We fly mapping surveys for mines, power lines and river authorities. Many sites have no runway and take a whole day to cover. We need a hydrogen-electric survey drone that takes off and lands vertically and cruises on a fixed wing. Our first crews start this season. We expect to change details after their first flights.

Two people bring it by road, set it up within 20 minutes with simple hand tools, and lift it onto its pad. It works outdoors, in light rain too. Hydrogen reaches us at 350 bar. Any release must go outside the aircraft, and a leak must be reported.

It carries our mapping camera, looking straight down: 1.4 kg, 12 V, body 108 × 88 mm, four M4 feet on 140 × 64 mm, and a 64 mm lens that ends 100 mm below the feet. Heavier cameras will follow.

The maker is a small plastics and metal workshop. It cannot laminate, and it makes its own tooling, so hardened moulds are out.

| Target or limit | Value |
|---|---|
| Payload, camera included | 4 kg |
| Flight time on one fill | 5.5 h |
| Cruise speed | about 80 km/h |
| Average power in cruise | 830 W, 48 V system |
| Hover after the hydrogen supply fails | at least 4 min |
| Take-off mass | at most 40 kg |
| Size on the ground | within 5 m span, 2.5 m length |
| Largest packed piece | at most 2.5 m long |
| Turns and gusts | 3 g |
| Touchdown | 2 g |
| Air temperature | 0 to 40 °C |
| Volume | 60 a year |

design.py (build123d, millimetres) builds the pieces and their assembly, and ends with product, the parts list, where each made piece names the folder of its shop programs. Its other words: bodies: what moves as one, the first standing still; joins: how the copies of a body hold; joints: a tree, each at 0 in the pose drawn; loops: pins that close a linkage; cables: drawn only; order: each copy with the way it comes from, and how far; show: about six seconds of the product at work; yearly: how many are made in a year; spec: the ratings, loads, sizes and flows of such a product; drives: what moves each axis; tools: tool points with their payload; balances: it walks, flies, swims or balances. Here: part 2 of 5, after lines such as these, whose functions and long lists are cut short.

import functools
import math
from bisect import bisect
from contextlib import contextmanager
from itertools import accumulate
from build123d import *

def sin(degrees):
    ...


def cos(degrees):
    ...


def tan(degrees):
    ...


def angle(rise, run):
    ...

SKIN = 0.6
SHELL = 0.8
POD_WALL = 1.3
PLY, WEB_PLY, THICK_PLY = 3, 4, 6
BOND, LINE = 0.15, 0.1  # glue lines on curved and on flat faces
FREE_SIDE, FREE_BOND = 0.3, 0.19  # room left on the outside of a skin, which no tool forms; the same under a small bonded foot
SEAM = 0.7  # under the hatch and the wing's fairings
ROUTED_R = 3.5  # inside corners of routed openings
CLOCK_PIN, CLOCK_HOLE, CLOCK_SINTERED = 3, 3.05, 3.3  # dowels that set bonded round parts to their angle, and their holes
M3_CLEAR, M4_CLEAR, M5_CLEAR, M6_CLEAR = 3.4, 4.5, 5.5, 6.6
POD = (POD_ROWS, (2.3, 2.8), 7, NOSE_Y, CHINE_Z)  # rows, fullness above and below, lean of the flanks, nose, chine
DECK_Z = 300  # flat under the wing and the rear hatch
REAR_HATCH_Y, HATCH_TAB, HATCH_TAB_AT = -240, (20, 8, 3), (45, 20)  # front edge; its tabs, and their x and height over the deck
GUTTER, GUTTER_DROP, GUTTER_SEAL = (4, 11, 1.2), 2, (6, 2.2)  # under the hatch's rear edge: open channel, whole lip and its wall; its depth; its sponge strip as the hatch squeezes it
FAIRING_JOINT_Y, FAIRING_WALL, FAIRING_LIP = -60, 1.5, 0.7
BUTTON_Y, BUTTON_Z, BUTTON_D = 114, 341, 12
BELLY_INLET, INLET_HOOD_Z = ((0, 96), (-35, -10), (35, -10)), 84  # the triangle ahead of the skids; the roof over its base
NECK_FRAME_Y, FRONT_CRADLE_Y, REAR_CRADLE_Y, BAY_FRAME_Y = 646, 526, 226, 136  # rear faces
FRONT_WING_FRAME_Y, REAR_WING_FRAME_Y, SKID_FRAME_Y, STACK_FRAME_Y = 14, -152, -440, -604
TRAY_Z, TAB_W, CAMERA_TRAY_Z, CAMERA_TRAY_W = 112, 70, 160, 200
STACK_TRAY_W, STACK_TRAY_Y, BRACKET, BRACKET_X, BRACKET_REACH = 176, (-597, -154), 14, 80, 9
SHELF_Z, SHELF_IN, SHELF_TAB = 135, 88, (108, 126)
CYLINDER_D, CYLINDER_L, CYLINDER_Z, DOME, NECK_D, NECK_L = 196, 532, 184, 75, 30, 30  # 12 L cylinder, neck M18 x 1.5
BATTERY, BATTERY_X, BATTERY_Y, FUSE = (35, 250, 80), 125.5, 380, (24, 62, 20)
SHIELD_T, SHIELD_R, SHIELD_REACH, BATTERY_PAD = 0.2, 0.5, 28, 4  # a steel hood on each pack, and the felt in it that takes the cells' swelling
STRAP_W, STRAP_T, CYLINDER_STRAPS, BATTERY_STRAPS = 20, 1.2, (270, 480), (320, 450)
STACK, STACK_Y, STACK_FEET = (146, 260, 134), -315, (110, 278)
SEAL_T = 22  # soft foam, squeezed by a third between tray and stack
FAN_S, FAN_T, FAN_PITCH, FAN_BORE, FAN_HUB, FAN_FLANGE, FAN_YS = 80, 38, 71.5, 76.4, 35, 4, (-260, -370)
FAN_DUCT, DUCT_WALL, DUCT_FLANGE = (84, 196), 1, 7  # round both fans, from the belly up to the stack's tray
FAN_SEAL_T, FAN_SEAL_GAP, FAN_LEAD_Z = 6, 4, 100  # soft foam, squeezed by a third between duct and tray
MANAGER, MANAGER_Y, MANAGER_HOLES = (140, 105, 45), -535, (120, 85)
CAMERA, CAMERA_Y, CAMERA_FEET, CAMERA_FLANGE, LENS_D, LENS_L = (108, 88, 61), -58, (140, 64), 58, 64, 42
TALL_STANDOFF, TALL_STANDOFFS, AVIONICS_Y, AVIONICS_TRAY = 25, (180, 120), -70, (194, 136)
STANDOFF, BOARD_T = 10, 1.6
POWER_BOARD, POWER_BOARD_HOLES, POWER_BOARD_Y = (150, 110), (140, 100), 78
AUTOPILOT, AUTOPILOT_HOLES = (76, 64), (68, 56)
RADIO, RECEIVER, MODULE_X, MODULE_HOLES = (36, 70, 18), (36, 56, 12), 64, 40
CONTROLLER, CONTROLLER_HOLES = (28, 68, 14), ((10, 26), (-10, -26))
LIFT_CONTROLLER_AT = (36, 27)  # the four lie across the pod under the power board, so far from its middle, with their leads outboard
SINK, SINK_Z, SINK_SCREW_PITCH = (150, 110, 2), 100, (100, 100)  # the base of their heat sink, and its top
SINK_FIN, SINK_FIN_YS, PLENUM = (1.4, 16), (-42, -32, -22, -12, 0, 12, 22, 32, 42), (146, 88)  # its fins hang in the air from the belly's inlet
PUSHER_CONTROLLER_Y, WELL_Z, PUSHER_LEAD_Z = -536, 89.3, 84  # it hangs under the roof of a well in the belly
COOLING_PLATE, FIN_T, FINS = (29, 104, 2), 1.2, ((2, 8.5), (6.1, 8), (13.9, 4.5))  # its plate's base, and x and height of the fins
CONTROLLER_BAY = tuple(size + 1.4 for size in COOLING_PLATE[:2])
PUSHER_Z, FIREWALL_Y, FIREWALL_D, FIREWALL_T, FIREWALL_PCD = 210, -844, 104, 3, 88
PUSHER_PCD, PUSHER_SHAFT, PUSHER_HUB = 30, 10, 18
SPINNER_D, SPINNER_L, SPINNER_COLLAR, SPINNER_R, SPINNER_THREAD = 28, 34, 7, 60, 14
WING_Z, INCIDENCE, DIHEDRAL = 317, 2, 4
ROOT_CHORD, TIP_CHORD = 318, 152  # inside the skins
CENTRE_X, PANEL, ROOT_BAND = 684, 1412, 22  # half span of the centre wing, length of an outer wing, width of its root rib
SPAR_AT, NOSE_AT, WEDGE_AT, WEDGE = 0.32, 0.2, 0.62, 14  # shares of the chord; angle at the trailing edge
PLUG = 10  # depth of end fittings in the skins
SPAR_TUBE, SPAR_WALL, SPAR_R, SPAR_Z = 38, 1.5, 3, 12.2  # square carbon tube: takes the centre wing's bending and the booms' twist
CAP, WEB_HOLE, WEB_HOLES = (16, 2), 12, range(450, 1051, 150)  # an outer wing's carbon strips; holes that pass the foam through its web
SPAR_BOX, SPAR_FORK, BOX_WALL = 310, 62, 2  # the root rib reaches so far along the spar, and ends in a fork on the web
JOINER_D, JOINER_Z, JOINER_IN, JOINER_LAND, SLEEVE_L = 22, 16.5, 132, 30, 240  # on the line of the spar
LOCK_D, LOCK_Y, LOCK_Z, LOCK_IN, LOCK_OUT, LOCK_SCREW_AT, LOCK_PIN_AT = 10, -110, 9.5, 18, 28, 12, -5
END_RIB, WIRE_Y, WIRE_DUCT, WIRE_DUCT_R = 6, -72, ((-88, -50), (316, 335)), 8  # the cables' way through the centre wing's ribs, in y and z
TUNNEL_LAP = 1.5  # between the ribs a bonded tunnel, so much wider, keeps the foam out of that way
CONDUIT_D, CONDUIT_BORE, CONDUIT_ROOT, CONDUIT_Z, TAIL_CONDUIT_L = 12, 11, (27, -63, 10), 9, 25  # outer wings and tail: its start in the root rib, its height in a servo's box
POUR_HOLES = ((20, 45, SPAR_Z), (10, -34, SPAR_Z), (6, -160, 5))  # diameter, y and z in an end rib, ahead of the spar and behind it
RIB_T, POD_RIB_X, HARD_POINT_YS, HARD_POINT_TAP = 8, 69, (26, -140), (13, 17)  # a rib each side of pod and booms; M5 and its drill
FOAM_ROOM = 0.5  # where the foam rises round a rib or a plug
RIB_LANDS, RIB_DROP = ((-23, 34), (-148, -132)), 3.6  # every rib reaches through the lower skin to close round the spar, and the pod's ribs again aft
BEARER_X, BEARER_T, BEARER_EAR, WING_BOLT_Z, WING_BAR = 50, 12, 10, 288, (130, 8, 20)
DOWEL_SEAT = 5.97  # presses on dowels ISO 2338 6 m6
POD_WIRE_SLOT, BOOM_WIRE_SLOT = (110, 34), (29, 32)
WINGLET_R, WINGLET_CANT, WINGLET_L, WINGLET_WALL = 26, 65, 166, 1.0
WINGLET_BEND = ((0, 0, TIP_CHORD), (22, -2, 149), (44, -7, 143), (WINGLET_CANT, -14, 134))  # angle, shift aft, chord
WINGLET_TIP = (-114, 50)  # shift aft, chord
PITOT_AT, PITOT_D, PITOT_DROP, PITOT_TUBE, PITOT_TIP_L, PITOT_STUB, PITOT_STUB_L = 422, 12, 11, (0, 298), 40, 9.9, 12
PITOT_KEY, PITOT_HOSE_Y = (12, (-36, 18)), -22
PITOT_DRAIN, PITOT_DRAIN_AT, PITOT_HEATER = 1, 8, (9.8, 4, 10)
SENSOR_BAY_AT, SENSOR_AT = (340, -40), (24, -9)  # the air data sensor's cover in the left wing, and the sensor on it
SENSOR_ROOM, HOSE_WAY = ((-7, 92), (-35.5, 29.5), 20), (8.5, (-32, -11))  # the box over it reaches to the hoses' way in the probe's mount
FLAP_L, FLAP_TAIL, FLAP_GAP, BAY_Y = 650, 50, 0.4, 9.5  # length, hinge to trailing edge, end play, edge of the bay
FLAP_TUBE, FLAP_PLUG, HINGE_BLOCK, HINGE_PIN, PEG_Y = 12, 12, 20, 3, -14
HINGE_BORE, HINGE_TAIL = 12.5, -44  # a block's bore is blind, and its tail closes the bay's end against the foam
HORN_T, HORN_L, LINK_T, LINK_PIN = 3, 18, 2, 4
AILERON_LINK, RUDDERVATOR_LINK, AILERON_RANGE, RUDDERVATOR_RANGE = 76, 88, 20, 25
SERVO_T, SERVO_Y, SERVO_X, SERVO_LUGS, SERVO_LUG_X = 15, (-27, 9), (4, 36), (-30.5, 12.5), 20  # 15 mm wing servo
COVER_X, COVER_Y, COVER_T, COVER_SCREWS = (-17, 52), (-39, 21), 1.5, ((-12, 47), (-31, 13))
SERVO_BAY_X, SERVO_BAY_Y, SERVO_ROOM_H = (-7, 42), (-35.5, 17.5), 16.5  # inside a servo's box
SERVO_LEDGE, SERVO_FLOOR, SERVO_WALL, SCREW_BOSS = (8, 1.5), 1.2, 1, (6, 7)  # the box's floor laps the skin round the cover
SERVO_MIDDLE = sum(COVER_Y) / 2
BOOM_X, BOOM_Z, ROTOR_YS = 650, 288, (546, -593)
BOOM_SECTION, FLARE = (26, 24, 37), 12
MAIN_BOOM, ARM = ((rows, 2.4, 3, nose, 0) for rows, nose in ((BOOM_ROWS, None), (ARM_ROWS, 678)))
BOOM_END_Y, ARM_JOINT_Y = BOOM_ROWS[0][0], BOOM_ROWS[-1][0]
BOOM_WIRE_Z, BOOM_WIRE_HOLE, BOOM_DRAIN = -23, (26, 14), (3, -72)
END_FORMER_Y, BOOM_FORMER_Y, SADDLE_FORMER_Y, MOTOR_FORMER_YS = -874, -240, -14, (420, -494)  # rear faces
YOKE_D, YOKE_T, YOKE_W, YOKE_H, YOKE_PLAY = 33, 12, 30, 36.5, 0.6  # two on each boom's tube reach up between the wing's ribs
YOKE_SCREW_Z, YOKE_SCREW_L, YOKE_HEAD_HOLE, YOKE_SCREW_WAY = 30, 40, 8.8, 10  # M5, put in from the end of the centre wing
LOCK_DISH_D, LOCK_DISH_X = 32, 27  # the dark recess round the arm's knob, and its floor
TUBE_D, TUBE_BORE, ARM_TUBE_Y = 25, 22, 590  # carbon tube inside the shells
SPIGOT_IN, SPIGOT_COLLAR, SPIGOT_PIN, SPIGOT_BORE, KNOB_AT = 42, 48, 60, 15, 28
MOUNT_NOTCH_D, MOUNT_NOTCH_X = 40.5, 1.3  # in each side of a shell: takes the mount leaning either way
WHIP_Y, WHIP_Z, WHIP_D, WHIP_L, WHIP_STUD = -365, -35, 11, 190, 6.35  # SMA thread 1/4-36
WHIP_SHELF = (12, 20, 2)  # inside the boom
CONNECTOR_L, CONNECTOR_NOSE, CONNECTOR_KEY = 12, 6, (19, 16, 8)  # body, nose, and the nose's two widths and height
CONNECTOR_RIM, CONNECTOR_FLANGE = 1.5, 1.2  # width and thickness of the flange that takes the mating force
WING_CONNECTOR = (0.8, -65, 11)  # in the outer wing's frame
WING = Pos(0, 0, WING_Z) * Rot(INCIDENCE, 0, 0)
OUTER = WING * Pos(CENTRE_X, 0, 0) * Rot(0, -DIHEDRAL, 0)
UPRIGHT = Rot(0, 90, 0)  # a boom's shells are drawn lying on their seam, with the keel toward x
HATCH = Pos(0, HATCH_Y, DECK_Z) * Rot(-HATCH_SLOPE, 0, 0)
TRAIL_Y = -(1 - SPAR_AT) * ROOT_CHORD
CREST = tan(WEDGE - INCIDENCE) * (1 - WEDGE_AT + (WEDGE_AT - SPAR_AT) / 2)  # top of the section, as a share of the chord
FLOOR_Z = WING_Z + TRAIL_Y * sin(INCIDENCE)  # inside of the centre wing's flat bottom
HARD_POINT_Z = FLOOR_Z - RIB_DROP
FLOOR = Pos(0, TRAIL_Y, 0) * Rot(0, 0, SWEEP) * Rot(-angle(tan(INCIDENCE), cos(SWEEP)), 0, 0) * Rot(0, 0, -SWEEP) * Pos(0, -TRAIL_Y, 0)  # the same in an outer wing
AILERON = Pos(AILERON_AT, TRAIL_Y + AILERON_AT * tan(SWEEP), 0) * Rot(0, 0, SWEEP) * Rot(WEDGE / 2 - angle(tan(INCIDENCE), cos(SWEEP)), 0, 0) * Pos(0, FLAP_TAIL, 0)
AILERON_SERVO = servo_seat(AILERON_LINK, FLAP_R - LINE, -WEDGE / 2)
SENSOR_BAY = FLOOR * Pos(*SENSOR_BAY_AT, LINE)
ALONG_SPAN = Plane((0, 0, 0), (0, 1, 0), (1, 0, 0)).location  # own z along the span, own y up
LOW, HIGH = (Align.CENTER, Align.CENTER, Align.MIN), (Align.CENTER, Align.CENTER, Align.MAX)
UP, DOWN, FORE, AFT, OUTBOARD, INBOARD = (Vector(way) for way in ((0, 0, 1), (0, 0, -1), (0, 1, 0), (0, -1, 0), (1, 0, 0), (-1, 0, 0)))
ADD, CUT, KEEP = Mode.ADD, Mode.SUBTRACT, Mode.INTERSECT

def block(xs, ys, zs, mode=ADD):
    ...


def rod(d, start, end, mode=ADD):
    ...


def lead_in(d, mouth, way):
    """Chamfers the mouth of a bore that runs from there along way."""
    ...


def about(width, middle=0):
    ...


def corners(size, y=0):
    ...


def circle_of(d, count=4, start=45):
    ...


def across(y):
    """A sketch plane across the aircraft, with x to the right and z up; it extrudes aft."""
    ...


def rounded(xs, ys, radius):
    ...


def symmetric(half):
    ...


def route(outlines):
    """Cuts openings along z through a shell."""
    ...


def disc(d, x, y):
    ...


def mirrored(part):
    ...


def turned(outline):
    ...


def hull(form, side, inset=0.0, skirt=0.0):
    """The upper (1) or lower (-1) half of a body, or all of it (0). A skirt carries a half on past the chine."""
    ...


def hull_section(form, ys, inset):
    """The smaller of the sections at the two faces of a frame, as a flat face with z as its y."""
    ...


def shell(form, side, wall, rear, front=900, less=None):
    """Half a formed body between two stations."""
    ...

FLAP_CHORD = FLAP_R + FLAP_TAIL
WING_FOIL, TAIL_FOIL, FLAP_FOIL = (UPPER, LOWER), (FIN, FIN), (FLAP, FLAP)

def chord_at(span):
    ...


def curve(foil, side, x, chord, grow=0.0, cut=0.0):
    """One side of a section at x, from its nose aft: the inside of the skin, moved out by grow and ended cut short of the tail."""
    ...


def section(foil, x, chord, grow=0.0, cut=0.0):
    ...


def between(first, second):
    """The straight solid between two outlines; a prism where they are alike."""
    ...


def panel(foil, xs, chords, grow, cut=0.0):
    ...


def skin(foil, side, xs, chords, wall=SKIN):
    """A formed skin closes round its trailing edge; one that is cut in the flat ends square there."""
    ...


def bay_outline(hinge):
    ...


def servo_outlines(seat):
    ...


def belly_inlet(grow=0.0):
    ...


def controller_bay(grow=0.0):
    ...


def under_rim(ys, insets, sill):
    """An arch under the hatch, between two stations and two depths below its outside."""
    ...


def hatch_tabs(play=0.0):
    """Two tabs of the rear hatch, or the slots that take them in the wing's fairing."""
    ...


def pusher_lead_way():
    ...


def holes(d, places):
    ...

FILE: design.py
FAN_SCREWS = [place for y in FAN_YS for place in corners((FAN_PITCH, FAN_PITCH), y)]
STACK_BUFFERS, CAMERA_BUFFERS = corners(STACK_FEET, STACK_Y), corners(CAMERA_FEET, CAMERA_Y)
MANAGER_SCREWS, TRAY_POSTS = corners(MANAGER_HOLES, MANAGER_Y), corners(TALL_STANDOFFS, AVIONICS_Y)
POWER_POSTS, AUTOPILOT_POSTS = corners(POWER_BOARD_HOLES, POWER_BOARD_Y), corners(AUTOPILOT_HOLES, AVIONICS_Y)
SINK_SCREWS, LIFT_CONTROLLERS = corners(SINK_SCREW_PITCH, POWER_BOARD_Y), corners([2 * at for at in LIFT_CONTROLLER_AT], POWER_BOARD_Y)
CONTROLLER_SCREWS = [(-x, y) for x, y in CONTROLLER_HOLES]  # a controller lies with its cooling face down
LIFT_CONTROLLER_SCREWS = [(x - along, y + beside) for x, y in LIFT_CONTROLLERS for beside, along in CONTROLLER_SCREWS]
MODULE_SCREWS = corners((2 * MODULE_X, MODULE_HOLES), AVIONICS_Y)
BRACKET_YS = (REAR_WING_FRAME_Y - BRACKET_REACH, SKID_FRAME_Y + THICK_PLY + BRACKET_REACH, STACK_FRAME_Y + WEB_PLY + BRACKET_REACH)
BRACKETS = [(side * BRACKET_X, y) for y in BRACKET_YS for side in (1, -1)]


def make_stack_tray():
    """With the wing off, it lifts out with the stack, the fans and the power manager on it."""
    with BuildPart() as piece:
        with BuildSketch():
            add(rounded(about(STACK_TRAY_W), STACK_TRAY_Y, 4))
            add(holes(FAN_BORE, [(0, y) for y in FAN_YS]) + holes(M4_CLEAR, FAN_SCREWS + STACK_BUFFERS + MANAGER_SCREWS + BRACKETS), mode=CUT)
            add(rounded(about(90), about(60, MANAGER_Y), 12), mode=CUT)
            add(rounded(about(WING_BAR[0] + 6), about(2 * WING_BAR[1] + 6, REAR_WING_FRAME_Y), 4), mode=CUT)  # passes the dowel bar
        extrude(amount=PLY)
    return piece.part


def make_camera_tray():
    """It has a tab in each wing frame. With the wing and the avionics deck off, the camera lifts out of it."""
    rear, front = REAR_WING_FRAME_Y + THICK_PLY, FRONT_WING_FRAME_Y
    with BuildPart() as piece:
        with BuildSketch():
            add(rounded(about(CAMERA_TRAY_W), (rear, front), 4))
            with Locations((0, (rear + front) / 2)):
                Rectangle(TAB_W, front - rear + 2 * THICK_PLY)
            add([rounded(about(CAMERA[0] + 6), about(CAMERA[1] + 6, CAMERA_Y), 8), *holes(M4_CLEAR, CAMERA_BUFFERS + TRAY_POSTS)], mode=CUT)
        extrude(amount=PLY)
    return piece.part


def make_avionics_tray():
    with BuildPart() as piece:
        with BuildSketch():
            add(rounded(about(AVIONICS_TRAY[0]), about(AVIONICS_TRAY[1], AVIONICS_Y), 6))
            add(holes(M4_CLEAR, TRAY_POSTS) + holes(M3_CLEAR, AUTOPILOT_POSTS + MODULE_SCREWS), mode=CUT)
        extrude(amount=PLY)
    return piece.part


SHIELD_X = -BATTERY[0] / 2 - BATTERY_PAD - SHIELD_T  # its face toward the cylinder, from the middle of a right-hand pack
SHIELD_TOP = BATTERY[2] + BATTERY_PAD + SHIELD_T


def make_battery_shelf():
    rear, front, outer = REAR_CRADLE_Y + WEB_PLY, FRONT_CRADLE_Y, BATTERY_X + BATTERY[0] / 2
    (a, b), end = SHELF_TAB, BATTERY_Y + BATTERY[1] / 2
    with BuildPart() as shelf:
        with BuildSketch(Plane.XY.offset(-PLY / 2)):
            Polygon((SHELF_IN, rear + 9), (SHELF_IN + 9, rear), (a, rear), (a, rear - WEB_PLY), (b, rear - WEB_PLY), (b, rear), (outer, rear), (outer, end), (b + 6, front),
                    (b, front), (b, front + WEB_PLY), (a, front + WEB_PLY), (a, front), (SHELF_IN + 9, front), (SHELF_IN, front - 9), align=None)
            add([rounded((CYLINDER_D / 2, BATTERY_X + SHIELD_X), about(STRAP_W + 3, y), 1) for y in CYLINDER_STRAPS + BATTERY_STRAPS], mode=CUT)
        extrude(amount=PLY)
    return shelf.part


def make_battery_shield():
    """Covers a pack toward the cylinder, above and at both ends, so that a venting cell blows outward. It stands as on the right."""
    half, top, bend = BATTERY[1] / 2 + 2.5, SHIELD_TOP, SHIELD_R + SHIELD_T
    with BuildPart() as hood:
        for plane, ends, spans in ((Plane.XY, (-half, half), (1, top - bend - 1)), (Plane.XZ, (-top, top), about(2 * (half - bend - 1)))):
            with BuildSketch(plane.offset(spans[0])):
                add(rounded((SHIELD_X, SHIELD_X + 2 * SHIELD_REACH), ends, bend))
                add(rounded((SHIELD_X + SHIELD_T, SHIELD_X + 2 * SHIELD_REACH), (ends[0] + SHIELD_T, ends[1] - SHIELD_T), SHIELD_R), mode=CUT)
            extrude(amount=spans[1] - spans[0])
        block((SHIELD_X - 1, SHIELD_X + SHIELD_REACH), about(2 * BATTERY[1]), (1, top + 1), KEEP)
    return hood.part


def make_stack_seal():
    with BuildPart() as seal:
        with BuildSketch():
            RectangleRounded(STACK[0] - 6, STACK[1] - 20, 16)
            RectangleRounded(STACK[0] - 30, STACK[1] - 44, 6, mode=CUT)
        extrude(amount=SEAL_T)
    return seal.part


def belly_well(plan, top):
    """A wall round plan(0) that stands on the belly, with a flange to bond it by."""
    with BuildPart() as well:
        extrude(plan(DUCT_FLANGE), amount=top)
        add(hull(POD, -1, POD_WALL + BOND + DUCT_WALL), mode=CUT)
        extrude(plan(DUCT_WALL), amount=top)
        add(hull(POD, -1, POD_WALL + BOND), mode=KEEP)
        route([plan(0)])
    return well.part


def fan_duct_plan(grow, y=STACK_Y):
    return rounded(about(FAN_DUCT[0] + 2 * grow), about(FAN_DUCT[1] + 2 * grow, y), 4 + grow)


def make_fan_duct():
    """Parts the fans' outlets from the pod, so that all their air leaves by the louvres."""
    top = TRAY_Z - FAN_SEAL_GAP
    with BuildPart() as duct:
        add(belly_well(fan_duct_plan, top))
        extrude(Pos(0, 0, top) * (fan_duct_plan(DUCT_FLANGE + 1) - fan_duct_plan(0)), amount=-1.2)
        for y in FAN_YS:  # notches for the fans' leads
            block((0, FAN_S), about(3.6, y), (FAN_LEAD_Z - 2, TRAY_Z), CUT)
    return duct.part


def make_fan_seal():
    with BuildPart() as seal:
        with BuildSketch():
            add(fan_duct_plan(DUCT_FLANGE + 1, 0))
            add(fan_duct_plan(0, 0), mode=CUT)
        extrude(amount=FAN_SEAL_T)
    return seal.part


def make_controller_well():
    """Closes the belly over the pusher's controller, and takes the two screws of its cooling plate."""
    plan = lambda grow: controller_bay(grow + 0.5)
    with BuildPart() as well:
        add(belly_well(plan, WELL_Z + 1))
        extrude(Pos(0, 0, WELL_Z) * plan(DUCT_WALL), amount=1.5)
        with Locations(*[(x, PUSHER_CONTROLLER_Y + y, WELL_Z) for x, y in CONTROLLER_SCREWS]):
            Cylinder(3.9, 6, align=LOW)
            Cylinder(2, 6, align=LOW, mode=CUT)  # M3 inserts
        extrude(across(PUSHER_CONTROLLER_Y) * pusher_lead_way(), amount=CONTROLLER_BAY[1], both=True, mode=CUT)
    return well.part


def cooling_profile():
    """Half of the fins stand each side of the middle; the two wide gaps take the screws' heads."""
    width, _, base = COOLING_PLATE
    half = [(x + side * FIN_T / 2, -base - rise) for x, height in FINS for side, rise in ((-1, 0), (-1, height), (1, height), (1, 0))]
    return symmetric([*half[:-1], (width / 2, 0)])


def make_cooling_plate():
    """Closes the well. Its two screws clamp the pusher's controller, with heat sink paste between the two."""
    with BuildPart() as plate:
        with BuildSketch(Plane.XZ):
            Polygon(*cooling_profile(), align=None)
        extrude(amount=COOLING_PLATE[1] / 2, both=True)
        with Locations(*CONTROLLER_SCREWS):
            Cylinder(M3_CLEAR / 2, 3 * COOLING_PLATE[2], mode=CUT)
    return plate.part


SINK_SEAT_Z = SINK_Z - SINK[2]
SINK_HOLES = [(x, y - POWER_BOARD_Y) for x, y in SINK_SCREWS + POWER_POSTS + LIFT_CONTROLLER_SCREWS]


def sink_profile():
    (_, width, base), (thickness, height) = SINK, SINK_FIN
    fins = [(y + side * thickness / 2, -base - drop) for y in SINK_FIN_YS for side, drop in ((-1, 0), (-1, height), (1, height), (1, 0))]
    return [(-width / 2, 0), (-width / 2, -base), *fins, (width / 2, -base), (width / 2, 0)]


def make_heat_sink():
    """Carries the four lift controllers on heat sink paste, and the power board above them."""
    with BuildPart() as sink:
        with BuildSketch(Plane.YZ):
            Polygon(*sink_profile(), align=None)
        extrude(amount=SINK[0] / 2, both=True)
        with Locations(*SINK_HOLES):
            Cylinder(M3_CLEAR / 2, 3 * SINK[2], mode=CUT)
    return sink.part


def make_belly_duct():
    """The stack's fans draw air in at the belly's triangle. It can leave this duct only along the heat sink's fins, to both sides."""
    plenum = lambda grow: rounded(about(PLENUM[0] + 2 * grow), about(PLENUM[1] + 2 * grow, POWER_BOARD_Y), 2 + grow)
    with BuildPart() as duct:
        for plan in (plenum, belly_inlet):
            extrude(plan(DUCT_FLANGE), amount=SINK_SEAT_Z, dir=UP)
        add(hull(POD, -1, POD_WALL + BOND + DUCT_WALL), mode=CUT)
        extrude(plenum(DUCT_WALL), amount=SINK_SEAT_Z)
        extrude(belly_inlet(DUCT_WALL), amount=INLET_HOOD_Z + DUCT_WALL, dir=UP)
        for x, y in SINK_SCREWS:
            block(about(8, x), (y + math.copysign(4, y - POWER_BOARD_Y), POWER_BOARD_Y), (0, SINK_SEAT_Z))
            rod(4, (x, y, SINK_SEAT_Z - 6), (x, y, SINK_SEAT_Z), CUT)  # M3 insert
        add(hull(POD, -1, POD_WALL + BOND), mode=KEEP)
        route([plenum(0)])
        extrude(belly_inlet(), amount=INLET_HOOD_Z, dir=UP, mode=CUT)
        block(about(2 * SINK[0]), about(PLENUM[1], POWER_BOARD_Y), (SINK_SEAT_Z - SINK_FIN[1] - 1, SINK_Z), CUT)
    return duct.part


def wing_bar(hole):
    with BuildPart() as bar:
        Box(*WING_BAR)
        for side in (1, -1):
            rod(hole, (side * BEARER_X, -10, 0), (side * BEARER_X, 10, 0), CUT)
    return bar.part


def make_bolt_bar():
    return wing_bar(6)  # M6


def make_dowel_bar():
    return wing_bar(DOWEL_SEAT)


def make_pusher_frame():
    rear, front = FIREWALL_Y - 6, FIREWALL_Y + 16
    with BuildPart() as ring:
        add(hull(POD, 0, POD_WALL + BOND))
        block(about(400), (rear, front), (0, 400), KEEP)
        with BuildPart(mode=CUT):
            add(hull(POD, 0, POD_WALL + 2.5))
            block(about(400), (FIREWALL_Y, front + 1), (0, 400), KEEP)
        with BuildSketch(across(FIREWALL_Y)):
            with Locations((0, PUSHER_Z)):
                Circle(36)
                with Locations(*circle_of(FIREWALL_PCD)):
                    Circle(2.5)  # M4 inserts
            add([rounded(about(10, side * 61), (170, 215), 4.5) for side in (1, -1)] + [rounded(about(44), (140, 153), 6)])  # cooling air and leads
        extrude(amount=10, mode=CUT)
    return ring.part


def make_firewall():
    with BuildPart() as plate:
        with BuildSketch():
            Circle(FIREWALL_D / 2)
            add(holes(M4_CLEAR, circle_of(FIREWALL_PCD) + circle_of(PUSHER_PCD)) + holes(16, [(0, 0), *circle_of(56, start=0)]), mode=CUT)
        extrude(amount=FIREWALL_T)
    return plate.part


def make_spinner_nut():
    r, bore = SPINNER_D / 2, PUSHER_SHAFT / 2
    spanner_hole = turned([(0, 1), (0, -5.9), (1.5, -5), (1.5, 1)])  # for a hook spanner
    with BuildPart() as nut:
        with BuildSketch(Plane.XZ):
            with BuildLine():
                Polyline((0, SPINNER_L), (0, SPINNER_THREAD + 8.5), (4.25, SPINNER_THREAD + 6), (4.25, SPINNER_THREAD), (bore, SPINNER_THREAD), (bore, 0), (r, 0), (r, SPINNER_COLLAR))
                RadiusArc((r, SPINNER_COLLAR), (2, SPINNER_L), -SPINNER_R)
                Line((2, SPINNER_L), (0, SPINNER_L))
            make_face()
        revolve(axis=Axis.Z)
        with Locations(*[Plane((side * r, 0, SPINNER_COLLAR / 2), z_dir=(side, 0, 0)) for side in (1, -1)]):
            add(spanner_hole, mode=CUT)
    return nut.part


def board(size, pitch):
    with BuildPart() as piece:
        with BuildSketch():
            RectangleRounded(*size, 3)
            add(holes(3.2, corners(pitch)), mode=CUT)
        extrude(amount=BOARD_T)
    return piece.part


def make_power_board():
    return board(POWER_BOARD, POWER_BOARD_HOLES)


def make_autopilot_board():
    return board(AUTOPILOT, AUTOPILOT_HOLES)


# ---------------------------------------------------------------- centre wing

def centre_skin(side):
    return skin(WING_FOIL, side, (-CENTRE_X, CENTRE_X), (ROOT_CHORD, ROOT_CHORD))


def make_centre_upper_skin():
    return centre_skin(1)


RIB_XS = [side * x for x in (POD_RIB_X, BOOM_X - (YOKE_W + RIB_T) / 2, BOOM_X + (YOKE_W + RIB_T) / 2 + YOKE_PLAY) for side in (1, -1)]
YOKE_SCREWS = [(y, BOOM_Z + YOKE_SCREW_Z) for y in HARD_POINT_YS]
END_RIB_X = CENTRE_X - END_RIB


def centre_outlines():
    on_skin = lambda y: (WING.inverse() * Pos(0, y, FLOOR_Z)).position.Y
    slots = [rounded(about(size[0], x), about(size[1], WIRE_Y), 8) for x, size in ((0, POD_WIRE_SLOT), (BOOM_X, BOOM_WIRE_SLOT), (-BOOM_X, BOOM_WIRE_SLOT))]
    lands = [(on_skin(rear) - 1, on_skin(front) + 1) for rear, front in RIB_LANDS]
    for side in (1, -1):  # under each boom: one for the rear yoke, and one for the front yoke with the ribs' lands beside it
        slots.append(rounded(about(YOKE_W + 3, side * BOOM_X), about(YOKE_T + 3, on_skin(HARD_POINT_YS[1])), 2.5))
        slots.append(rounded(about(YOKE_W + 2 * RIB_T + 4, side * BOOM_X), lands[0], 2.5))
    return slots + [rounded(about(RIB_T + 2, x), ys, 2.5) for x in RIB_XS[:2] for ys in lands]


def make_centre_lower_skin():
    with BuildPart() as sheet:
        add(centre_skin(-1))
        route(centre_outlines())
    return sheet.part


def centre_part(xs, grow, cut):
    return panel(WING_FOIL, xs, (ROOT_CHORD, ROOT_CHORD), grow, cut)


def spar_bar(xs, grow):
    """The outside of the spar tube between two stations, moved out by grow."""
    side = SPAR_TUBE + 2 * grow
    return Solid.extrude((Plane.YZ.offset(xs[0]) * rounded(about(side), about(side, SPAR_Z), SPAR_R + grow)).face(), (xs[1] - xs[0], 0, 0))


def spar_rib(lands):
    """A closed ring on the spar tube."""
    lock_z = (OUTER * Pos(-LOCK_IN + RIB_T / 2, LOCK_Y, LOCK_Z)).position.Z
    with BuildPart() as rib:
        add(WING * centre_part(about(RIB_T), -BOND, 15))
        block(about(20), (RIB_LANDS[1][0], RIB_LANDS[0][1]), (0, 400), KEEP)
        for ys in lands:
            block(about(RIB_T), ys, (HARD_POINT_Z, FLOOR_Z + 2))
        add(WING * spar_bar(about(20), LINE), mode=CUT)
        with BuildSketch(Plane.YZ):
            add([rounded(*WIRE_DUCT, WIRE_DUCT_R), rounded((-44, -25), (WIRE_DUCT[1][0], 343), 4), rounded((-126, -96), about(LOCK_D + 2, lock_z), 5.5)])
        extrude(amount=RIB_T, both=True, mode=CUT)
    return rib.part


def make_wing_rib():
    """It has the threads for the pod's bearers."""
    (tap, drill), pilot = HARD_POINT_TAP, 2.1
    thread = turned([(0, 0), (2.5, 0), (2.5, tap), (pilot, tap), (pilot, drill), (0, drill + pilot / tan(59))])  # M5
    with BuildPart() as rib:
        add(spar_rib(RIB_LANDS))
        with Locations(*[(0, y, HARD_POINT_Z) for y in HARD_POINT_YS]):
            add(thread, mode=CUT)
    return rib.part


def boom_rib(hole):
    with BuildPart() as rib:
        add(spar_rib(RIB_LANDS[:1]))
        for y, z in YOKE_SCREWS:
            rod(hole, (-RIB_T, y, z), (RIB_T, y, z), CUT)
    return rib.part


def make_inner_boom_rib():
    """The boom's yokes are screwed against it."""
    return boom_rib(5)  # M5


def make_outer_boom_rib():
    """It lets through the heads of the yokes' screws, and the outer wing's lock pin."""
    return boom_rib(YOKE_HEAD_HOLE)


TUNNEL_SPANS = [(RIB_XS[a], RIB_XS[b]) for a, b in ((1, 0), (0, 2), (3, 1), (2, 4), (5, 3))]


def tunnel_room(length, grow=0.0):
    """The inside of a tunnel, moved out by grow and carried on through the lower skin."""
    (rear, front), (_, top) = WIRE_DUCT
    lap = TUNNEL_LAP + grow
    outline = rounded((rear - lap, front + lap), (FLOOR_Z - 20, top + lap), WIRE_DUCT_R + lap)
    return Solid.extrude((Plane.YZ.offset(-length / 2) * outline).face(), (length, 0, 0))


def tunnel(span):
    """Stands on the lower skin, with its ends bonded to two ribs."""
    length = span[1] - span[0] - RIB_T - 2 * LINE
    with BuildPart() as piece:
        add(tunnel_room(length, SKIN))
        add(tunnel_room(length), mode=CUT)
        split(bisect_by=Plane.XY.offset(FLOOR_Z + LINE), keep=Keep.TOP)
    return piece.part


def make_pod_tunnel():
    return tunnel(TUNNEL_SPANS[0])


def make_wing_tunnel():
    return tunnel(TUNNEL_SPANS[1])


def make_boom_tunnel():
    return tunnel(TUNNEL_SPANS[3])


def connector_outline(play=0.0):
    return rounded(*(about(size - 2 * play) for size in BOOM_WIRE_HOLE), 6.5 - play)


def connector_seat(at, flanges=1):
    """The hole for half a connector that mates at the given place, with a recess for its flange."""
    extrude(at * connector_outline(), amount=CONNECTOR_L, both=True, mode=CUT)
    extrude(at * connector_outline(-CONNECTOR_RIM - LINE), amount=flanges * CONNECTOR_FLANGE, both=True, mode=CUT)


def make_right_end_rib():
    """Its square plug lines the end of the spar tube, and beds the joiner in two lands."""
    panel_at = WING.inverse() * OUTER
    on_panel = lambda span, y, z: (panel_at * Pos(span, y, z)).position
    inner, boss = CENTRE_X - JOINER_IN - 3, RIB_XS[-2] + RIB_T / 2 + LINE
    with BuildPart() as rib:
        add(centre_part((boss, CENTRE_X), -BOND, 15))
        with BuildPart(mode=CUT):  # all but the lock's boss and the connector's collar, which bear on the wing rib, and the plate from there to the spar
            block((0, END_RIB_X), (-250, 150), (-20, 50))
            add(centre_part((END_RIB_X - 1, CENTRE_X - 2), -1.8, 45))
            block((0, 700), about(LOCK_D + 8, LOCK_Y), (-20, 50), CUT)
            block((END_RIB_X, 700), (LOCK_Y, SPAR_TUBE / 2 + 1), (-20, 50), CUT)
            add(WING.inverse() * tunnel_room(2 * CENTRE_X, SKIN), mode=CUT)
        for start in (inner, END_RIB_X - JOINER_LAND):
            add(spar_bar((start, start + JOINER_LAND), -SPAR_WALL - LINE))
        rod(JOINER_D + 2.5, on_panel(JOINER_LAND - JOINER_IN - 8, 0, JOINER_Z), on_panel(-JOINER_LAND, 0, JOINER_Z))
        rod(JOINER_D + 0.1, on_panel(-JOINER_IN, 0, JOINER_Z), on_panel(5, 0, JOINER_Z), CUT)
        lead_in(JOINER_D + 0.1, on_panel(JOINER_Z * tan(DIHEDRAL), 0, JOINER_Z), on_panel(-1, 0, 0) - on_panel(0, 0, 0))
        rod(LOCK_D + 0.2, on_panel(-LOCK_IN, LOCK_Y, LOCK_Z), on_panel(5, LOCK_Y, LOCK_Z), CUT)
        rod(CLOCK_SINTERED, on_panel(LOCK_PIN_AT, LOCK_Y, LOCK_Z - 8), on_panel(LOCK_PIN_AT, LOCK_Y, 40), CUT)
        connector_seat(panel_at * Pos(*WING_CONNECTOR) * ALONG_SPAN)
        for d, y, z in POUR_HOLES:  # the foam goes in at one end of the wing, and the air out at the other
            rod(d, (END_RIB_X, y, z), (700, y, z), CUT)
        for y, z in YOKE_SCREWS:
            rod(YOKE_SCREW_WAY, *((WING.inverse() * Pos(x, y, z)).position for x in (BOOM_X, 700)), CUT)
    return rib.part


def make_left_end_rib():
    return mirrored(make_right_end_rib())

def make_centre_foam():
    """Poured into the closed wing while it is clamped in a two-part mould of its section. It rises round the tunnels, and round waxed dummies of the yokes and their screws."""
    with BuildPart() as foam:
        add(WING * centre_part(about(2 * (END_RIB_X - LINE)), -LINE / 2, 8))
        add(WING * spar_bar(about(2 * CENTRE_X), LINE / 2), mode=CUT)
        for x in RIB_XS:
            block(about(RIB_T + 2 * FOAM_ROOM, x), (RIB_LANDS[1][0] - FOAM_ROOM, RIB_LANDS[0][1] + FOAM_ROOM), (0, 400), CUT)
        add(tunnel_room(2 * CENTRE_X, SKIN + FOAM_ROOM), mode=CUT)
        for side in (1, -1):
            block((side * RIB_XS[-2], side * CENTRE_X), about(LOCK_D + 10, LOCK_Y), (0, 400), CUT)
            for y, z in YOKE_SCREWS:
                block(about(YOKE_W + RIB_T, side * BOOM_X), about(YOKE_T + 3, y), (0, BOOM_Z + YOKE_H + FOAM_ROOM), CUT)
                rod(YOKE_SCREW_WAY, (side * (BOOM_X + YOKE_W / 2 - YOKE_SCREW_L - 2), y, z), (side * CENTRE_X, y, z), CUT)
    return foam.part


def make_wing_bearer():
    end, drop = POD_RIB_X + 8, round(HARD_POINT_Z - WING_BOLT_Z) + 9
    half = [(end, 0), (end, -BEARER_EAR), (BEARER_X + 10, -BEARER_EAR), (BEARER_X + 10, -drop), (BEARER_X - 10, -drop), (BEARER_X - 10, -BEARER_EAR)]
    with BuildPart() as bearer:
        with BuildSketch(across(BEARER_T / 2)) as outline:
            Polygon(*symmetric(half[::-1]), align=None)
            fillet(outline.vertices(), 2.5)
        extrude(amount=BEARER_T)
        for side in (1, -1):
            rod(6.2, (side * BEARER_X, -10, WING_BOLT_Z - HARD_POINT_Z), (side * BEARER_X, 10, WING_BOLT_Z - HARD_POINT_Z), CUT)
            rod(M5_CLEAR, (side * POD_RIB_X, 0, 1), (side * POD_RIB_X, 0, -BEARER_EAR - 1), CUT)
    return bearer.part


@functools.cache
def wing_fairing():
    """The top of the pod, carried on round the wing."""
    with BuildPart() as fairing:
        for inset, mode in ((0, ADD), (FAIRING_WALL, CUT)):
            gap = SEAM + inset
            with BuildPart(mode=mode):
                add(hull(POD, 1, inset))
                split(bisect_by=across(REAR_HATCH_Y + inset), keep=Keep.BOTTOM)
                split(bisect_by=Plane(HATCH * Pos(0, -inset, 0) * Rot(90, 0, 0)), keep=Keep.TOP)
                split(bisect_by=Plane.XY.offset(DECK_Z + gap - 2 * inset), keep=Keep.TOP)
        add(WING * Pos(0, 0, -BOND) * panel(WING_FOIL, about(400), (ROOT_CHORD, ROOT_CHORD), SKIN + FREE_SIDE), mode=CUT)
        rod(4, *((x, TRAIL_Y, FLOOR_Z) for x in about(400)), CUT)  # clears the trimmed trailing edge
    return fairing.part


def make_front_fairing():
    """Its lip laps under the hatch, and leads the rain that passes the seam down to both flanks."""
    _, lip, wall = GUTTER
    floor = POD_WALL + GUTTER_DROP
    gutter = under_rim((-FAIRING_WALL / 2, lip), (floor, floor + wall), SEAM)
    with BuildPart() as fairing:
        add(wing_fairing())
        split(bisect_by=across(FAIRING_JOINT_Y + BOND), keep=Keep.BOTTOM)
        add(HATCH * gutter)
        rod(BUTTON_D + 8, (0, BUTTON_Y, BUTTON_Z - 5), (0, BUTTON_Y, BUTTON_Z))
        rod(BUTTON_D + 0.2, (0, BUTTON_Y, BUTTON_Z - 9), (0, BUTTON_Y, BUTTON_Z + 1), CUT)
    return fairing.part


def make_rear_fairing():
    back = WING * Pos(0, TRAIL_Y, 0) * Rot(WEDGE - INCIDENCE, 0, 0) * Pos(0, 0, SKIN + FREE_SIDE - BOND + FAIRING_LIP)  # along the wing's back
    with BuildPart() as fairing:
        add(wing_fairing())
        with BuildPart(mode=CUT):  # blunts the edge that runs out on the wing
            with Locations(back * Pos(0, 70, 0)):
                Box(400, 140, FAIRING_LIP + 0.5, align=HIGH)
            outline = hull(POD, 1).intersect(back * Face.make_rect(600, 600)).face()
            extrude(outline, amount=3, both=True, mode=CUT)
        split(bisect_by=across(FAIRING_JOINT_Y - BOND), keep=Keep.TOP)
        hatch_tabs(0.3)
    return fairing.part


# ---------------------------------------------------------------- outer wings

def outer_skin(side, outlines):
    with BuildPart() as sheet:
        add(skin(WING_FOIL, side, (ROOT_BAND, PANEL), (chord_at(ROOT_BAND), TIP_CHORD)))
        route(outlines)
    return sheet.part


def pitot_key(grow=0.0, x=0):
    width, (rear, front) = PITOT_KEY
    return rounded(about(width + 2 * grow, x), (rear - grow, front + grow), ROUTED_R + grow)


def outer_outlines(side, pitot=False):
    lower = servo_outlines(AILERON * AILERON_SERVO) + ([pitot_key(0.3, PITOT_AT), *servo_outlines(SENSOR_BAY)] if pitot else [])
    return [bay_outline(AILERON), *(lower if side < 0 else [])]


def make_right_upper_skin():
    return outer_skin(1, outer_outlines(1))


def make_left_upper_skin():
    return mirrored(make_right_upper_skin())


def make_right_lower_skin():
    return outer_skin(-1, outer_outlines(-1))


def make_left_lower_skin():
    return mirrored(outer_skin(-1, outer_outlines(-1, pitot=True)))


def spar_heights(chord):
    """Bottom and top of the web between the caps."""
    return -(1 - SPAR_AT) * chord * tan(INCIDENCE) + CAP[1] + 0.25, CREST * chord - CAP[1] - 0.3


def cap_height(chord):
    """The middle of the upper spar cap, which lies a glue line under the curve of the skin."""
    return CREST * chord - CAP[1] / 2 - 0.22 * TIP_CHORD / chord - 0.02


CAP_SPAN = (ROOT_BAND + 0.5, PANEL - PLUG - 0.5)
WEB_SPAN = (SPAR_BOX - SPAR_FORK + 0.5, CAP_SPAN[1])
OUTER_CAP_L, CAP_ZS = round(CAP_SPAN[1] - CAP_SPAN[0]), [cap_height(chord_at(span)) for span in CAP_SPAN]
LOWER_CAP = FLOOR * Pos(sum(CAP_SPAN) / 2, 0, LINE + CAP[1] / 2)
UPPER_CAP = Pos(sum(CAP_SPAN) / 2, 0, sum(CAP_ZS) / 2) * Rot(0, angle(CAP_ZS[0] - CAP_ZS[1], OUTER_CAP_L), 0)


def cap_beds(grow, mode, length=OUTER_CAP_L):
    """The two caps, each moved out by grow and carried on through its skin."""
    for at, way in ((LOWER_CAP, -1), (UPPER_CAP, 1)):
        with Locations(at * Pos(-OUTER_CAP_L / 2 - LINE, 0, way * 2)):
            Box(length + 1, CAP[0] + 2 * grow, CAP[1] + 2 * grow + 4, align=(Align.MIN, Align.CENTER, Align.CENTER), mode=mode)


def web_holes(d):
    for span in WEB_HOLES:
        z = sum(spar_heights(chord_at(span))) / 2
        rod(d, (span, -WEB_PLY, z), (span, WEB_PLY, z), CUT)


def make_outer_spar_web():
    (root, tip), (inner, outer) = WEB_SPAN, (spar_heights(chord_at(span)) for span in WEB_SPAN)
    with BuildPart() as web:
        with BuildSketch(across(WEB_PLY / 2)):
            Polygon((root, inner[0]), (tip, outer[0]), (tip, outer[1]), (root, inner[1]), align=None)
        extrude(amount=WEB_PLY)
        web_holes(WEB_HOLE)
    return web.part


def wing_part(spans, grow, cut=0.0):
    return panel(WING_FOIL, spans, [chord_at(span) for span in spans], grow, cut)


def spar_box(grow=0.0):
    """Ring, neck and flanges that tie the joiner's sleeve to both caps."""
    wall, start, end = BOX_WALL + LINE + grow, ROOT_BAND + 1, SPAR_BOX - SPAR_FORK + grow
    with BuildPart() as box:
        rod(TUBE_D + 2 * wall, (start, 0, JOINER_Z), (end, 0, JOINER_Z))
        block((start, end), about(CAP[0] + 2 * wall), (JOINER_Z, 50))
        block((start, SPAR_BOX + grow), about(WEB_PLY + 2 * wall), (-20, 50))
        cap_beds(wall, ADD)
        block((start, SPAR_BOX + grow), about(100), (-20, 50), KEEP)
    return box.part


# An outer wing's conduit runs straight from the root rib to the inside of the servo's box
CONDUIT_END = (AILERON * AILERON_SERVO * Pos(SERVO_BAY_X[0], SERVO_MIDDLE, CONDUIT_Z)).position
CONDUIT_WAY = (CONDUIT_END - Vector(CONDUIT_ROOT)).normalized()
CONDUIT_L = round((CONDUIT_END - Vector(CONDUIT_ROOT)).length)
SENSOR_CUT = [round((SENSOR_BAY_AT[0] + x - CONDUIT_ROOT[0]) / CONDUIT_WAY.X) for x in SENSOR_ROOM[0]]  # in the left wing the sensor's box parts it
CONDUIT_RUNS = {"Wing conduit": (0, CONDUIT_L), "Inner conduit": (0, SENSOR_CUT[0]), "Outer conduit": (SENSOR_CUT[1], CONDUIT_L)}


def on_conduit(along):
    return Vector(CONDUIT_ROOT) + CONDUIT_WAY * along


def make_right_root_rib():
    end, box, mouth = ROOT_BAND + PLUG, spar_box(), Pos(*WING_CONNECTOR) * ALONG_SPAN
    with BuildPart() as rib:
        add(wing_part((-4, ROOT_BAND - BOND), SKIN))
        split(bisect_by=Plane(Rot(0, DIHEDRAL, 0) * Plane.YZ.offset(BOND).location), keep=Keep.TOP)
        with BuildPart():
            block((ROOT_BAND - 2, end), (-250, 150), (-20, 50))
            add(box)
            add(wing_part((ROOT_BAND - 3, SPAR_BOX + 1), -BOND, 15), mode=KEEP)
        with BuildPart(mode=CUT):  # pocket, less the bosses of the sleeve and the lock and the walls of the connector's chamber
            add(wing_part((4.5, end + 1), -1.5, 40))
            block((0, 50), about(TUBE_D + 6), (-20, 50), CUT)
            block((0, 50), about(LOCK_D + 6, LOCK_Y), (-20, 50), CUT)
            extrude(mouth * connector_outline(-1.5), amount=end, mode=CUT)
        cap_beds(LINE, CUT)
        block((SPAR_BOX - SPAR_FORK, SPAR_BOX + 1), about(WEB_PLY + 2 * LINE), (-20, 50), CUT)
        rod(TUBE_D + 0.2, (-5, 0, JOINER_Z), (SLEEVE_L + 2.6, 0, JOINER_Z), CUT)
        rod(LOCK_D + 0.2, (-5, LOCK_Y, LOCK_Z), (50, LOCK_Y, LOCK_Z), CUT)
        with Locations(LOCK_SCREW):
            CounterSinkHole(M4_CLEAR / 2, 4.5, 22, 90)
        connector_seat(mouth)
        extrude(mouth * connector_outline(), amount=CONDUIT_ROOT[0] - 2, mode=CUT)
        rod(CONDUIT_D + 0.2, on_conduit(-3), on_conduit(PLUG), CUT)
    return rib.part


def clear_for_flap(hinge, seat):
    """What the foam does not reach: a control surface's bay, behind its web and hinge blocks, and its servo's box."""
    reach = HINGE_BLOCK + FLAP_GAP + LINE
    with BuildPart() as bay:
        block((-reach, FLAP_L + reach), (-2 * FLAP_TAIL, BAY_Y + PLY + 2 * LINE), about(60))
    return [hinge * bay.part, hinge * seat * box_outside(SERVO_ROOM, LINE / 2)]


def wing_foam(pitot):
    """Poured from the open tip, while the panel is clamped in a two-part mould of its section; it rises round the conduit and the boxes, and no core is drawn."""
    rooms = [spar_box(FOAM_ROOM), *clear_for_flap(AILERON, AILERON_SERVO), *([SENSOR_BAY * box_outside(SENSOR_ROOM, LINE / 2)] if pitot else [])]
    with BuildPart() as foam:
        add(wing_part((ROOT_BAND + PLUG + LINE, PANEL - PLUG - LINE), -LINE / 2, 8))
        with BuildPart(mode=CUT):
            block((SPAR_BOX, PANEL), about(WEB_PLY + LINE), (-20, 50))
            web_holes(WEB_HOLE - LINE)
        cap_beds(LINE / 2, CUT)
        add(rooms, mode=CUT)
        rod(CONDUIT_D + LINE, on_conduit(0), on_conduit(CONDUIT_L + 2), CUT)
    return foam.part


def make_right_wing_foam():
    return wing_foam(False)


def make_left_wing_foam():
    return mirrored(wing_foam(True))


LOCK_SCREW = Pos(LOCK_SCREW_AT, LOCK_Y, -4) * Rot(180, 0, 0)


def make_left_root_rib():
    return mirrored(make_right_root_rib())


def make_lock_pin():
    r = LOCK_D / 2
    with BuildPart() as pin:
        add(turned([(0, -LOCK_IN), (r - 0.5, -LOCK_IN), (r, 0.5 - LOCK_IN), (r, LOCK_OUT - 6), (r - 2.5, LOCK_OUT), (0, LOCK_OUT)]))
        rod(4, (0, -r - 1, LOCK_SCREW_AT), (0, r + 1, LOCK_SCREW_AT), CUT)  # M4
        rod(CLOCK_HOLE, (0, -r - 1, LOCK_PIN_AT), (0, r + 1, LOCK_PIN_AT), CUT)
    return pin.part


def make_right_winglet():
    bend = [(Pos(PANEL + BOND + WINGLET_R * sin(turn), aft, WINGLET_R * (1 - cos(turn))) * Rot(0, -turn, 0), chord) for turn, aft, chord in WINGLET_BEND]
    tip = bend[-1][0] * Pos(WINGLET_L, WINGLET_TIP[0] - WINGLET_BEND[-1][1], 0)
    with BuildPart() as winglet:
        add(wing_part((PANEL - PLUG, PANEL + 1), -0.25, 15))
        for grow, cut, end, mode in ((WINGLET_WALL, 0, (tip, WINGLET_TIP[1]), ADD), (-0.15, 8, (tip * Pos(-2, 1.2, 0), WINGLET_TIP[1] + 1), CUT)):
            stations = [(bend[0][0] * Pos(cut / 4, 0, 0), TIP_CHORD), *bend[1:], end]
            outlines = [at * section(WING_FOIL, 0, chord, grow + (0 if k else SKIN - WINGLET_WALL), cut) for k, (at, chord) in enumerate(stations)]  # flush with the skin at the joint
            add(Solid.make_loft(outlines[:-1]), mode=mode)
            add(between(*outlines[-2:]), mode=mode)
        rod(9, (PANEL - 20, -22, 6), (PANEL + 4, -22, 6), CUT)  # lets the powder out
    return winglet.part


def make_left_winglet():
    return mirrored(make_right_winglet())


def make_pitot_mount():
    with BuildPart() as mount:
        with BuildSketch(across(22)):
            with Locations((0, -PITOT_DROP)):
                Circle(PITOT_D / 2 + 2)
                Rectangle(PITOT_D + 3, PITOT_DROP - SKIN - LINE, align=(Align.CENTER, Align.MIN))
        extrude(amount=62)
        extrude(pitot_key(), amount=-3)  # through the skin, up to the spar cap
        rod(PITOT_D + 0.2, (0, PITOT_TUBE[0], -PITOT_DROP), (0, 30, -PITOT_DROP), CUT)
        block(about(HOSE_WAY[0]), HOSE_WAY[1], (-PITOT_DROP - 4.5, 1), CUT)  # way for the hoses, which are potted in the tube's end
        rod(8.4, (0, -CAP[0], -PITOT_DROP), (0, 1, -PITOT_DROP), CUT)
    return mount.part


def make_pitot_tip():
    r, stub = PITOT_D / 2, PITOT_STUB / 2
    with BuildPart() as tip:
        add(turned([(1.5, -PITOT_STUB_L), (stub - 0.4, -PITOT_STUB_L), (stub, 0.4 - PITOT_STUB_L), (stub, 0), (r, 0), (r, PITOT_TIP_L - 12), (2.5, PITOT_TIP_L), (1.5, PITOT_TIP_L)]))
        rod(PITOT_DRAIN, (0, 0, PITOT_DRAIN_AT), (0, PITOT_D, PITOT_DRAIN_AT), CUT)
    return tip.part


# ---------------------------------------------------------------- control surfaces

FLAP_SKIN_L = FLAP_L - HORN_T - BOND


def make_flap_skin():
    return skin(FLAP_FOIL, 1, about(FLAP_SKIN_L), (FLAP_CHORD, FLAP_CHORD))


def make_flap_plug():
    with BuildPart() as plug:
        add(panel(FLAP_FOIL, (0, FLAP_PLUG), (FLAP_CHORD, FLAP_CHORD), -0.1, 12))
        rod(FLAP_TUBE - 2.2, (0, 0, 0), (2 * FLAP_PLUG, 0, 0))
        rod(HINGE_PIN + 0.1, (0, 0, 0), (2 * FLAP_PLUG, 0, 0), CUT)
        rod(HINGE_PIN + 0.1, (0, PEG_Y, 0), (FLAP_PLUG, PEG_Y, 0), CUT)
    return plug.part


def make_horn():
    with BuildPart() as horn:
        add(panel(FLAP_FOIL, about(HORN_T), (FLAP_CHORD, FLAP_CHORD), SKIN, 6))
        with BuildSketch(Plane.YZ):
            with Locations((0, -HORN_L)):
                Circle(4)
            Polygon((3.2, 0), (-12, 0), (-3.2, -HORN_L), (3.2, -HORN_L), align=None)
        extrude(amount=HORN_T / 2, both=True)
        for d, y, z in ((HINGE_PIN + 0.1, 0, 0), (HINGE_PIN + 0.1, PEG_Y, 0), (3, 0, -HORN_L)):  # pin, peg, M3
            rod(d, (-5, y, z), (5, y, z), CUT)
    return horn.part


def wedge_height(y):
    """Half the height inside the skins, y ahead of a hinge."""
    return (FLAP_TAIL + y) * tan(WEDGE / 2) - 0.12


def make_hinge_block():
    with BuildPart() as piece:
        with BuildSketch(Plane.YZ):
            Polygon(*[(y, side * wedge_height(y)) for y, side in ((HINGE_TAIL, -1), (BAY_Y, -1), (BAY_Y, 1), (HINGE_TAIL, 1))], align=None)
        extrude(amount=HINGE_BLOCK / 2, both=True)
        rod(HINGE_PIN + 0.2, (HINGE_BLOCK / 2, 0, 0), (HINGE_BLOCK / 2 - HINGE_BORE, 0, 0), CUT)
    return piece.part


def make_bay_web():
    with BuildPart() as strip:
        Box(FLAP_L + 2 * HINGE_BLOCK, PLY, 2 * wedge_height(BAY_Y + 0.1))
    return strip.part


def link(length):
    with BuildPart() as piece:
        with BuildSketch(Plane.YZ):
            with Locations((length / 2, 0)):
                SlotCenterToCenter(length, 5)
            with Locations((0, 0), (length, 0)):
                Circle(4)
                Circle(LINK_PIN / 2 + 0.025, mode=CUT)
        extrude(amount=LINK_T / 2, both=True)
    return piece.part


def make_aileron_link():
    return link(AILERON_LINK)


def make_ruddervator_link():
    return link(RUDDERVATOR_LINK)


COVER_SCREW_AT = [(x, y) for x in COVER_SCREWS[0] for y in COVER_SCREWS[1]]


SERVO_ROOM = (SERVO_BAY_X, SERVO_BAY_Y, SERVO_ROOM_H)


def room_plan(room, grow=0.0):
    return rounded(*((low - grow, high + grow) for low, high in room[:2]), 2 + grow)


def box_outside(room, grow=0.0):
    """A hood on a floor that is bonded over a cover's opening in the lower skin, all moved out by grow."""
    edges = [(cover[0] - ledge - grow, max(cover[1] + ledge, inside[1] + SERVO_WALL) + grow) for cover, ledge, inside in zip((COVER_X, COVER_Y), SERVO_LEDGE, room)]
    with BuildPart() as box:
        extrude(Pos(0, 0, -10 * grow) * rounded(*edges, 3 + grow), amount=SERVO_FLOOR + 11 * grow)
        extrude(room_plan(room, SERVO_WALL + grow), amount=room[2] + SERVO_WALL + grow)
        with Locations(*COVER_SCREW_AT):
            Cylinder(SCREW_BOSS[0] / 2 + grow, SCREW_BOSS[1] + grow, align=LOW)
    return box.part


def bay_box(room, conduit, windows=()):
    """It is open only to its cover, its conduit and any further windows in its floor. The holes for the cover's screws are blind."""
    with BuildPart() as box:
        add(box_outside(room))
        with BuildPart(mode=CUT):
            extrude(Pos(0, 0, SERVO_FLOOR) * room_plan(room), amount=room[2] - SERVO_FLOOR)
            with Locations(*COVER_SCREW_AT):
                Cylinder(SCREW_BOSS[0] / 2, SCREW_BOSS[1], align=LOW, mode=CUT)
        for window in (room_plan(SERVO_ROOM), *windows):
            extrude(window, amount=SERVO_FLOOR, mode=CUT)
        with Locations(*COVER_SCREW_AT):
            Cylinder(0.85, SCREW_BOSS[1] - 1.2, align=LOW, mode=CUT)
        rod(CONDUIT_D + 0.3, *conduit, CUT)
    return box.part


def make_servo_frame():
    """Its own y = 0 is its middle, so that turned about it serves the other hand."""
    with BuildPart() as piece:
        with Locations((0, -SERVO_MIDDLE)):
            add(bay_box(SERVO_ROOM, [(x, SERVO_MIDDLE, CONDUIT_Z) for x in (COVER_X[0], 0)]))
    return piece.part


def make_sensor_box():
    conduit = [(SENSOR_BAY.inverse() * Pos(on_conduit(along))).position for along in (0, CONDUIT_L)]
    width, (rear, front) = HOSE_WAY
    way = rounded(about(width + 1.5, PITOT_AT - SENSOR_BAY_AT[0]), (rear - SENSOR_BAY_AT[1] - 2, front - SENSOR_BAY_AT[1]), 1)
    return mirrored(bay_box(SENSOR_ROOM, conduit, [way]))


def make_servo_cover_a():
    with BuildPart() as cover:
        with BuildSketch():
            add(rounded(COVER_X, COVER_Y, 4))
            add([rounded(about(5), about(28), 2), *holes(2.5, COVER_SCREW_AT)], mode=CUT)
        extrude(amount=-COVER_T)
        with Locations(*[(SERVO_LUG_X, y) for y in SERVO_LUGS]):
            Box(10, 6.6, SERVO_T / 2 - 1, align=LOW)
            Cylinder(0.85, SERVO_T, align=LOW, mode=CUT)
    return cover.part


def make_servo_cover_b():
    return mirrored(make_servo_cover_a())


def make_sensor_cover():
    with BuildPart() as cover:
        with BuildSketch():
            add(rounded(COVER_X, COVER_Y, 4))
            add(holes(2.5, COVER_SCREW_AT), mode=CUT)
        extrude(amount=-COVER_T)
    return mirrored(cover.part)


# ---------------------------------------------------------------- booms

ARM_KNOB_Y = ARM_JOINT_Y - KNOB_AT
ARM_CONNECTOR = Pos(0, ARM_JOINT_Y - CONNECTOR_FLANGE, BOOM_WIRE_Z) * Rot(-90, 0, 0)


def saddle_outline():
    """What the wing takes out of a lying boom: its underside, carried on aft and upward."""
    lying = UPRIGHT.inverse() * Pos(0, 0, -BOOM_Z) * WING
    nose, floor, _ = (lying * edge for edge in curve(WING_FOIL, -1, 0, ROOT_CHORD, SKIN + FREE_SIDE))
    front, rear, top = nose @ 0, floor @ 1, -2 * BOOM_SECTION[1] - 8
    with BuildSketch() as face:
        with BuildLine():
            add([nose, floor])
            FilletPolyline(rear, rear + Vector(-2, -14, 0), (top, rear.Y - 14), (top, front.Y), front, radius=9)
        make_face()
    return face.sketch


def boom_outlines(lock):
    return [saddle_outline(), *([disc(LOCK_DISH_D, 0, ARM_KNOB_Y)] if lock else [])]


def seam_notches(form, side, whip=False):
    """Half holes along the seam: diameter, centre on the tube's axis, and whether they lie in the keel (1) or the crown (-1)."""
    mount = (MOUNT_NOTCH_D, Vector(0, ROTOR_YS[form is MAIN_BOOM], side * MOUNT_NOTCH_X), -1)
    keel = [] if form is ARM else [BOOM_DRAIN, *([(WHIP_D + 0.5, WHIP_Y)] if whip else [])]
    return [mount, *((d, Vector(0, y, 0), 1) for d, y in keel)]


def boom_shell(form, side, lock=False, whip=False):
    """One side of a boom, in one piece from the tail to the arm's joint, or of an arm."""
    ends = (ARM_JOINT_Y + BOND, 900) if form is ARM else (BOOM_END_Y + BOND, ARM_JOINT_Y - BOND)
    with BuildPart() as half:
        add(shell(form, side, SHELL, *ends))
        if form is MAIN_BOOM:
            for outline in boom_outlines(lock):
                extrude(outline, amount=50, both=True, mode=CUT)
        for d, centre, way in seam_notches(form, side, whip):
            rod(d, centre, centre + OUTBOARD * way * 50, CUT)
    return half.part


def make_right_boom_outer_shell():
    return boom_shell(MAIN_BOOM, 1, lock=True)


def make_right_boom_inner_shell():
    return boom_shell(MAIN_BOOM, -1)


def make_left_boom_outer_shell():
    return boom_shell(MAIN_BOOM, -1, lock=True, whip=True)


def make_left_boom_inner_shell():
    return boom_shell(MAIN_BOOM, 1, whip=True)


def make_arm_right_shell():
    return boom_shell(ARM, 1)


def make_arm_left_shell():
    return boom_shell(ARM, -1)


def boom_wire_way():
    return Pos(0, BOOM_WIRE_Z) * connector_outline()


def former(form, y, wires=True, top=50):
    """A plate on the tube that fills the shell from y forward. Its own rear face lies at y = 0."""
    with BuildPart() as piece:
        with BuildSketch(across(WEB_PLY)):
            add(Rot(0, 0, -90) * hull_section(form, (y, y + WEB_PLY), SHELL + BOND))
            with Locations((0, top)):
                Rectangle(200, 100, align=(Align.CENTER, Align.MIN), mode=CUT)
            add([disc(TUBE_D + 0.2, 0, 0), *([boom_wire_way()] if wires else [])], mode=CUT)
        extrude(amount=WEB_PLY)
    return piece.part


def make_arm_former():
    return former(ARM, ARM_JOINT_Y)


def make_boom_former():
    return former(MAIN_BOOM, BOOM_FORMER_Y)


def make_motor_former():
    return former(MAIN_BOOM, MOTOR_FORMER_YS[1])


def make_saddle_former():
    """Holds the flare out under the wing."""
    return former(MAIN_BOOM, SADDLE_FORMER_Y, top=TUBE_D / 2 + 4)


def make_end_former():
    return former(MAIN_BOOM, END_FORMER_Y, wires=False)


WHIP_SEAT_Y = WHIP_Y - WHIP_SHELF[1] + WHIP_SHELF[0] / 2


def make_whip_seat():
    """A former with a shelf, on which the antenna's nut bears."""
    width, length, thickness = WHIP_SHELF
    with BuildPart() as seat:
        add(former(MAIN_BOOM, WHIP_SEAT_Y))
        block(about(width), (0, length), (WHIP_Z, WHIP_Z + thickness))
        rod(WHIP_STUD + 0.35, *((0, WHIP_Y - WHIP_SEAT_Y, WHIP_Z + z) for z in (0, thickness)), CUT)
    return seat.part
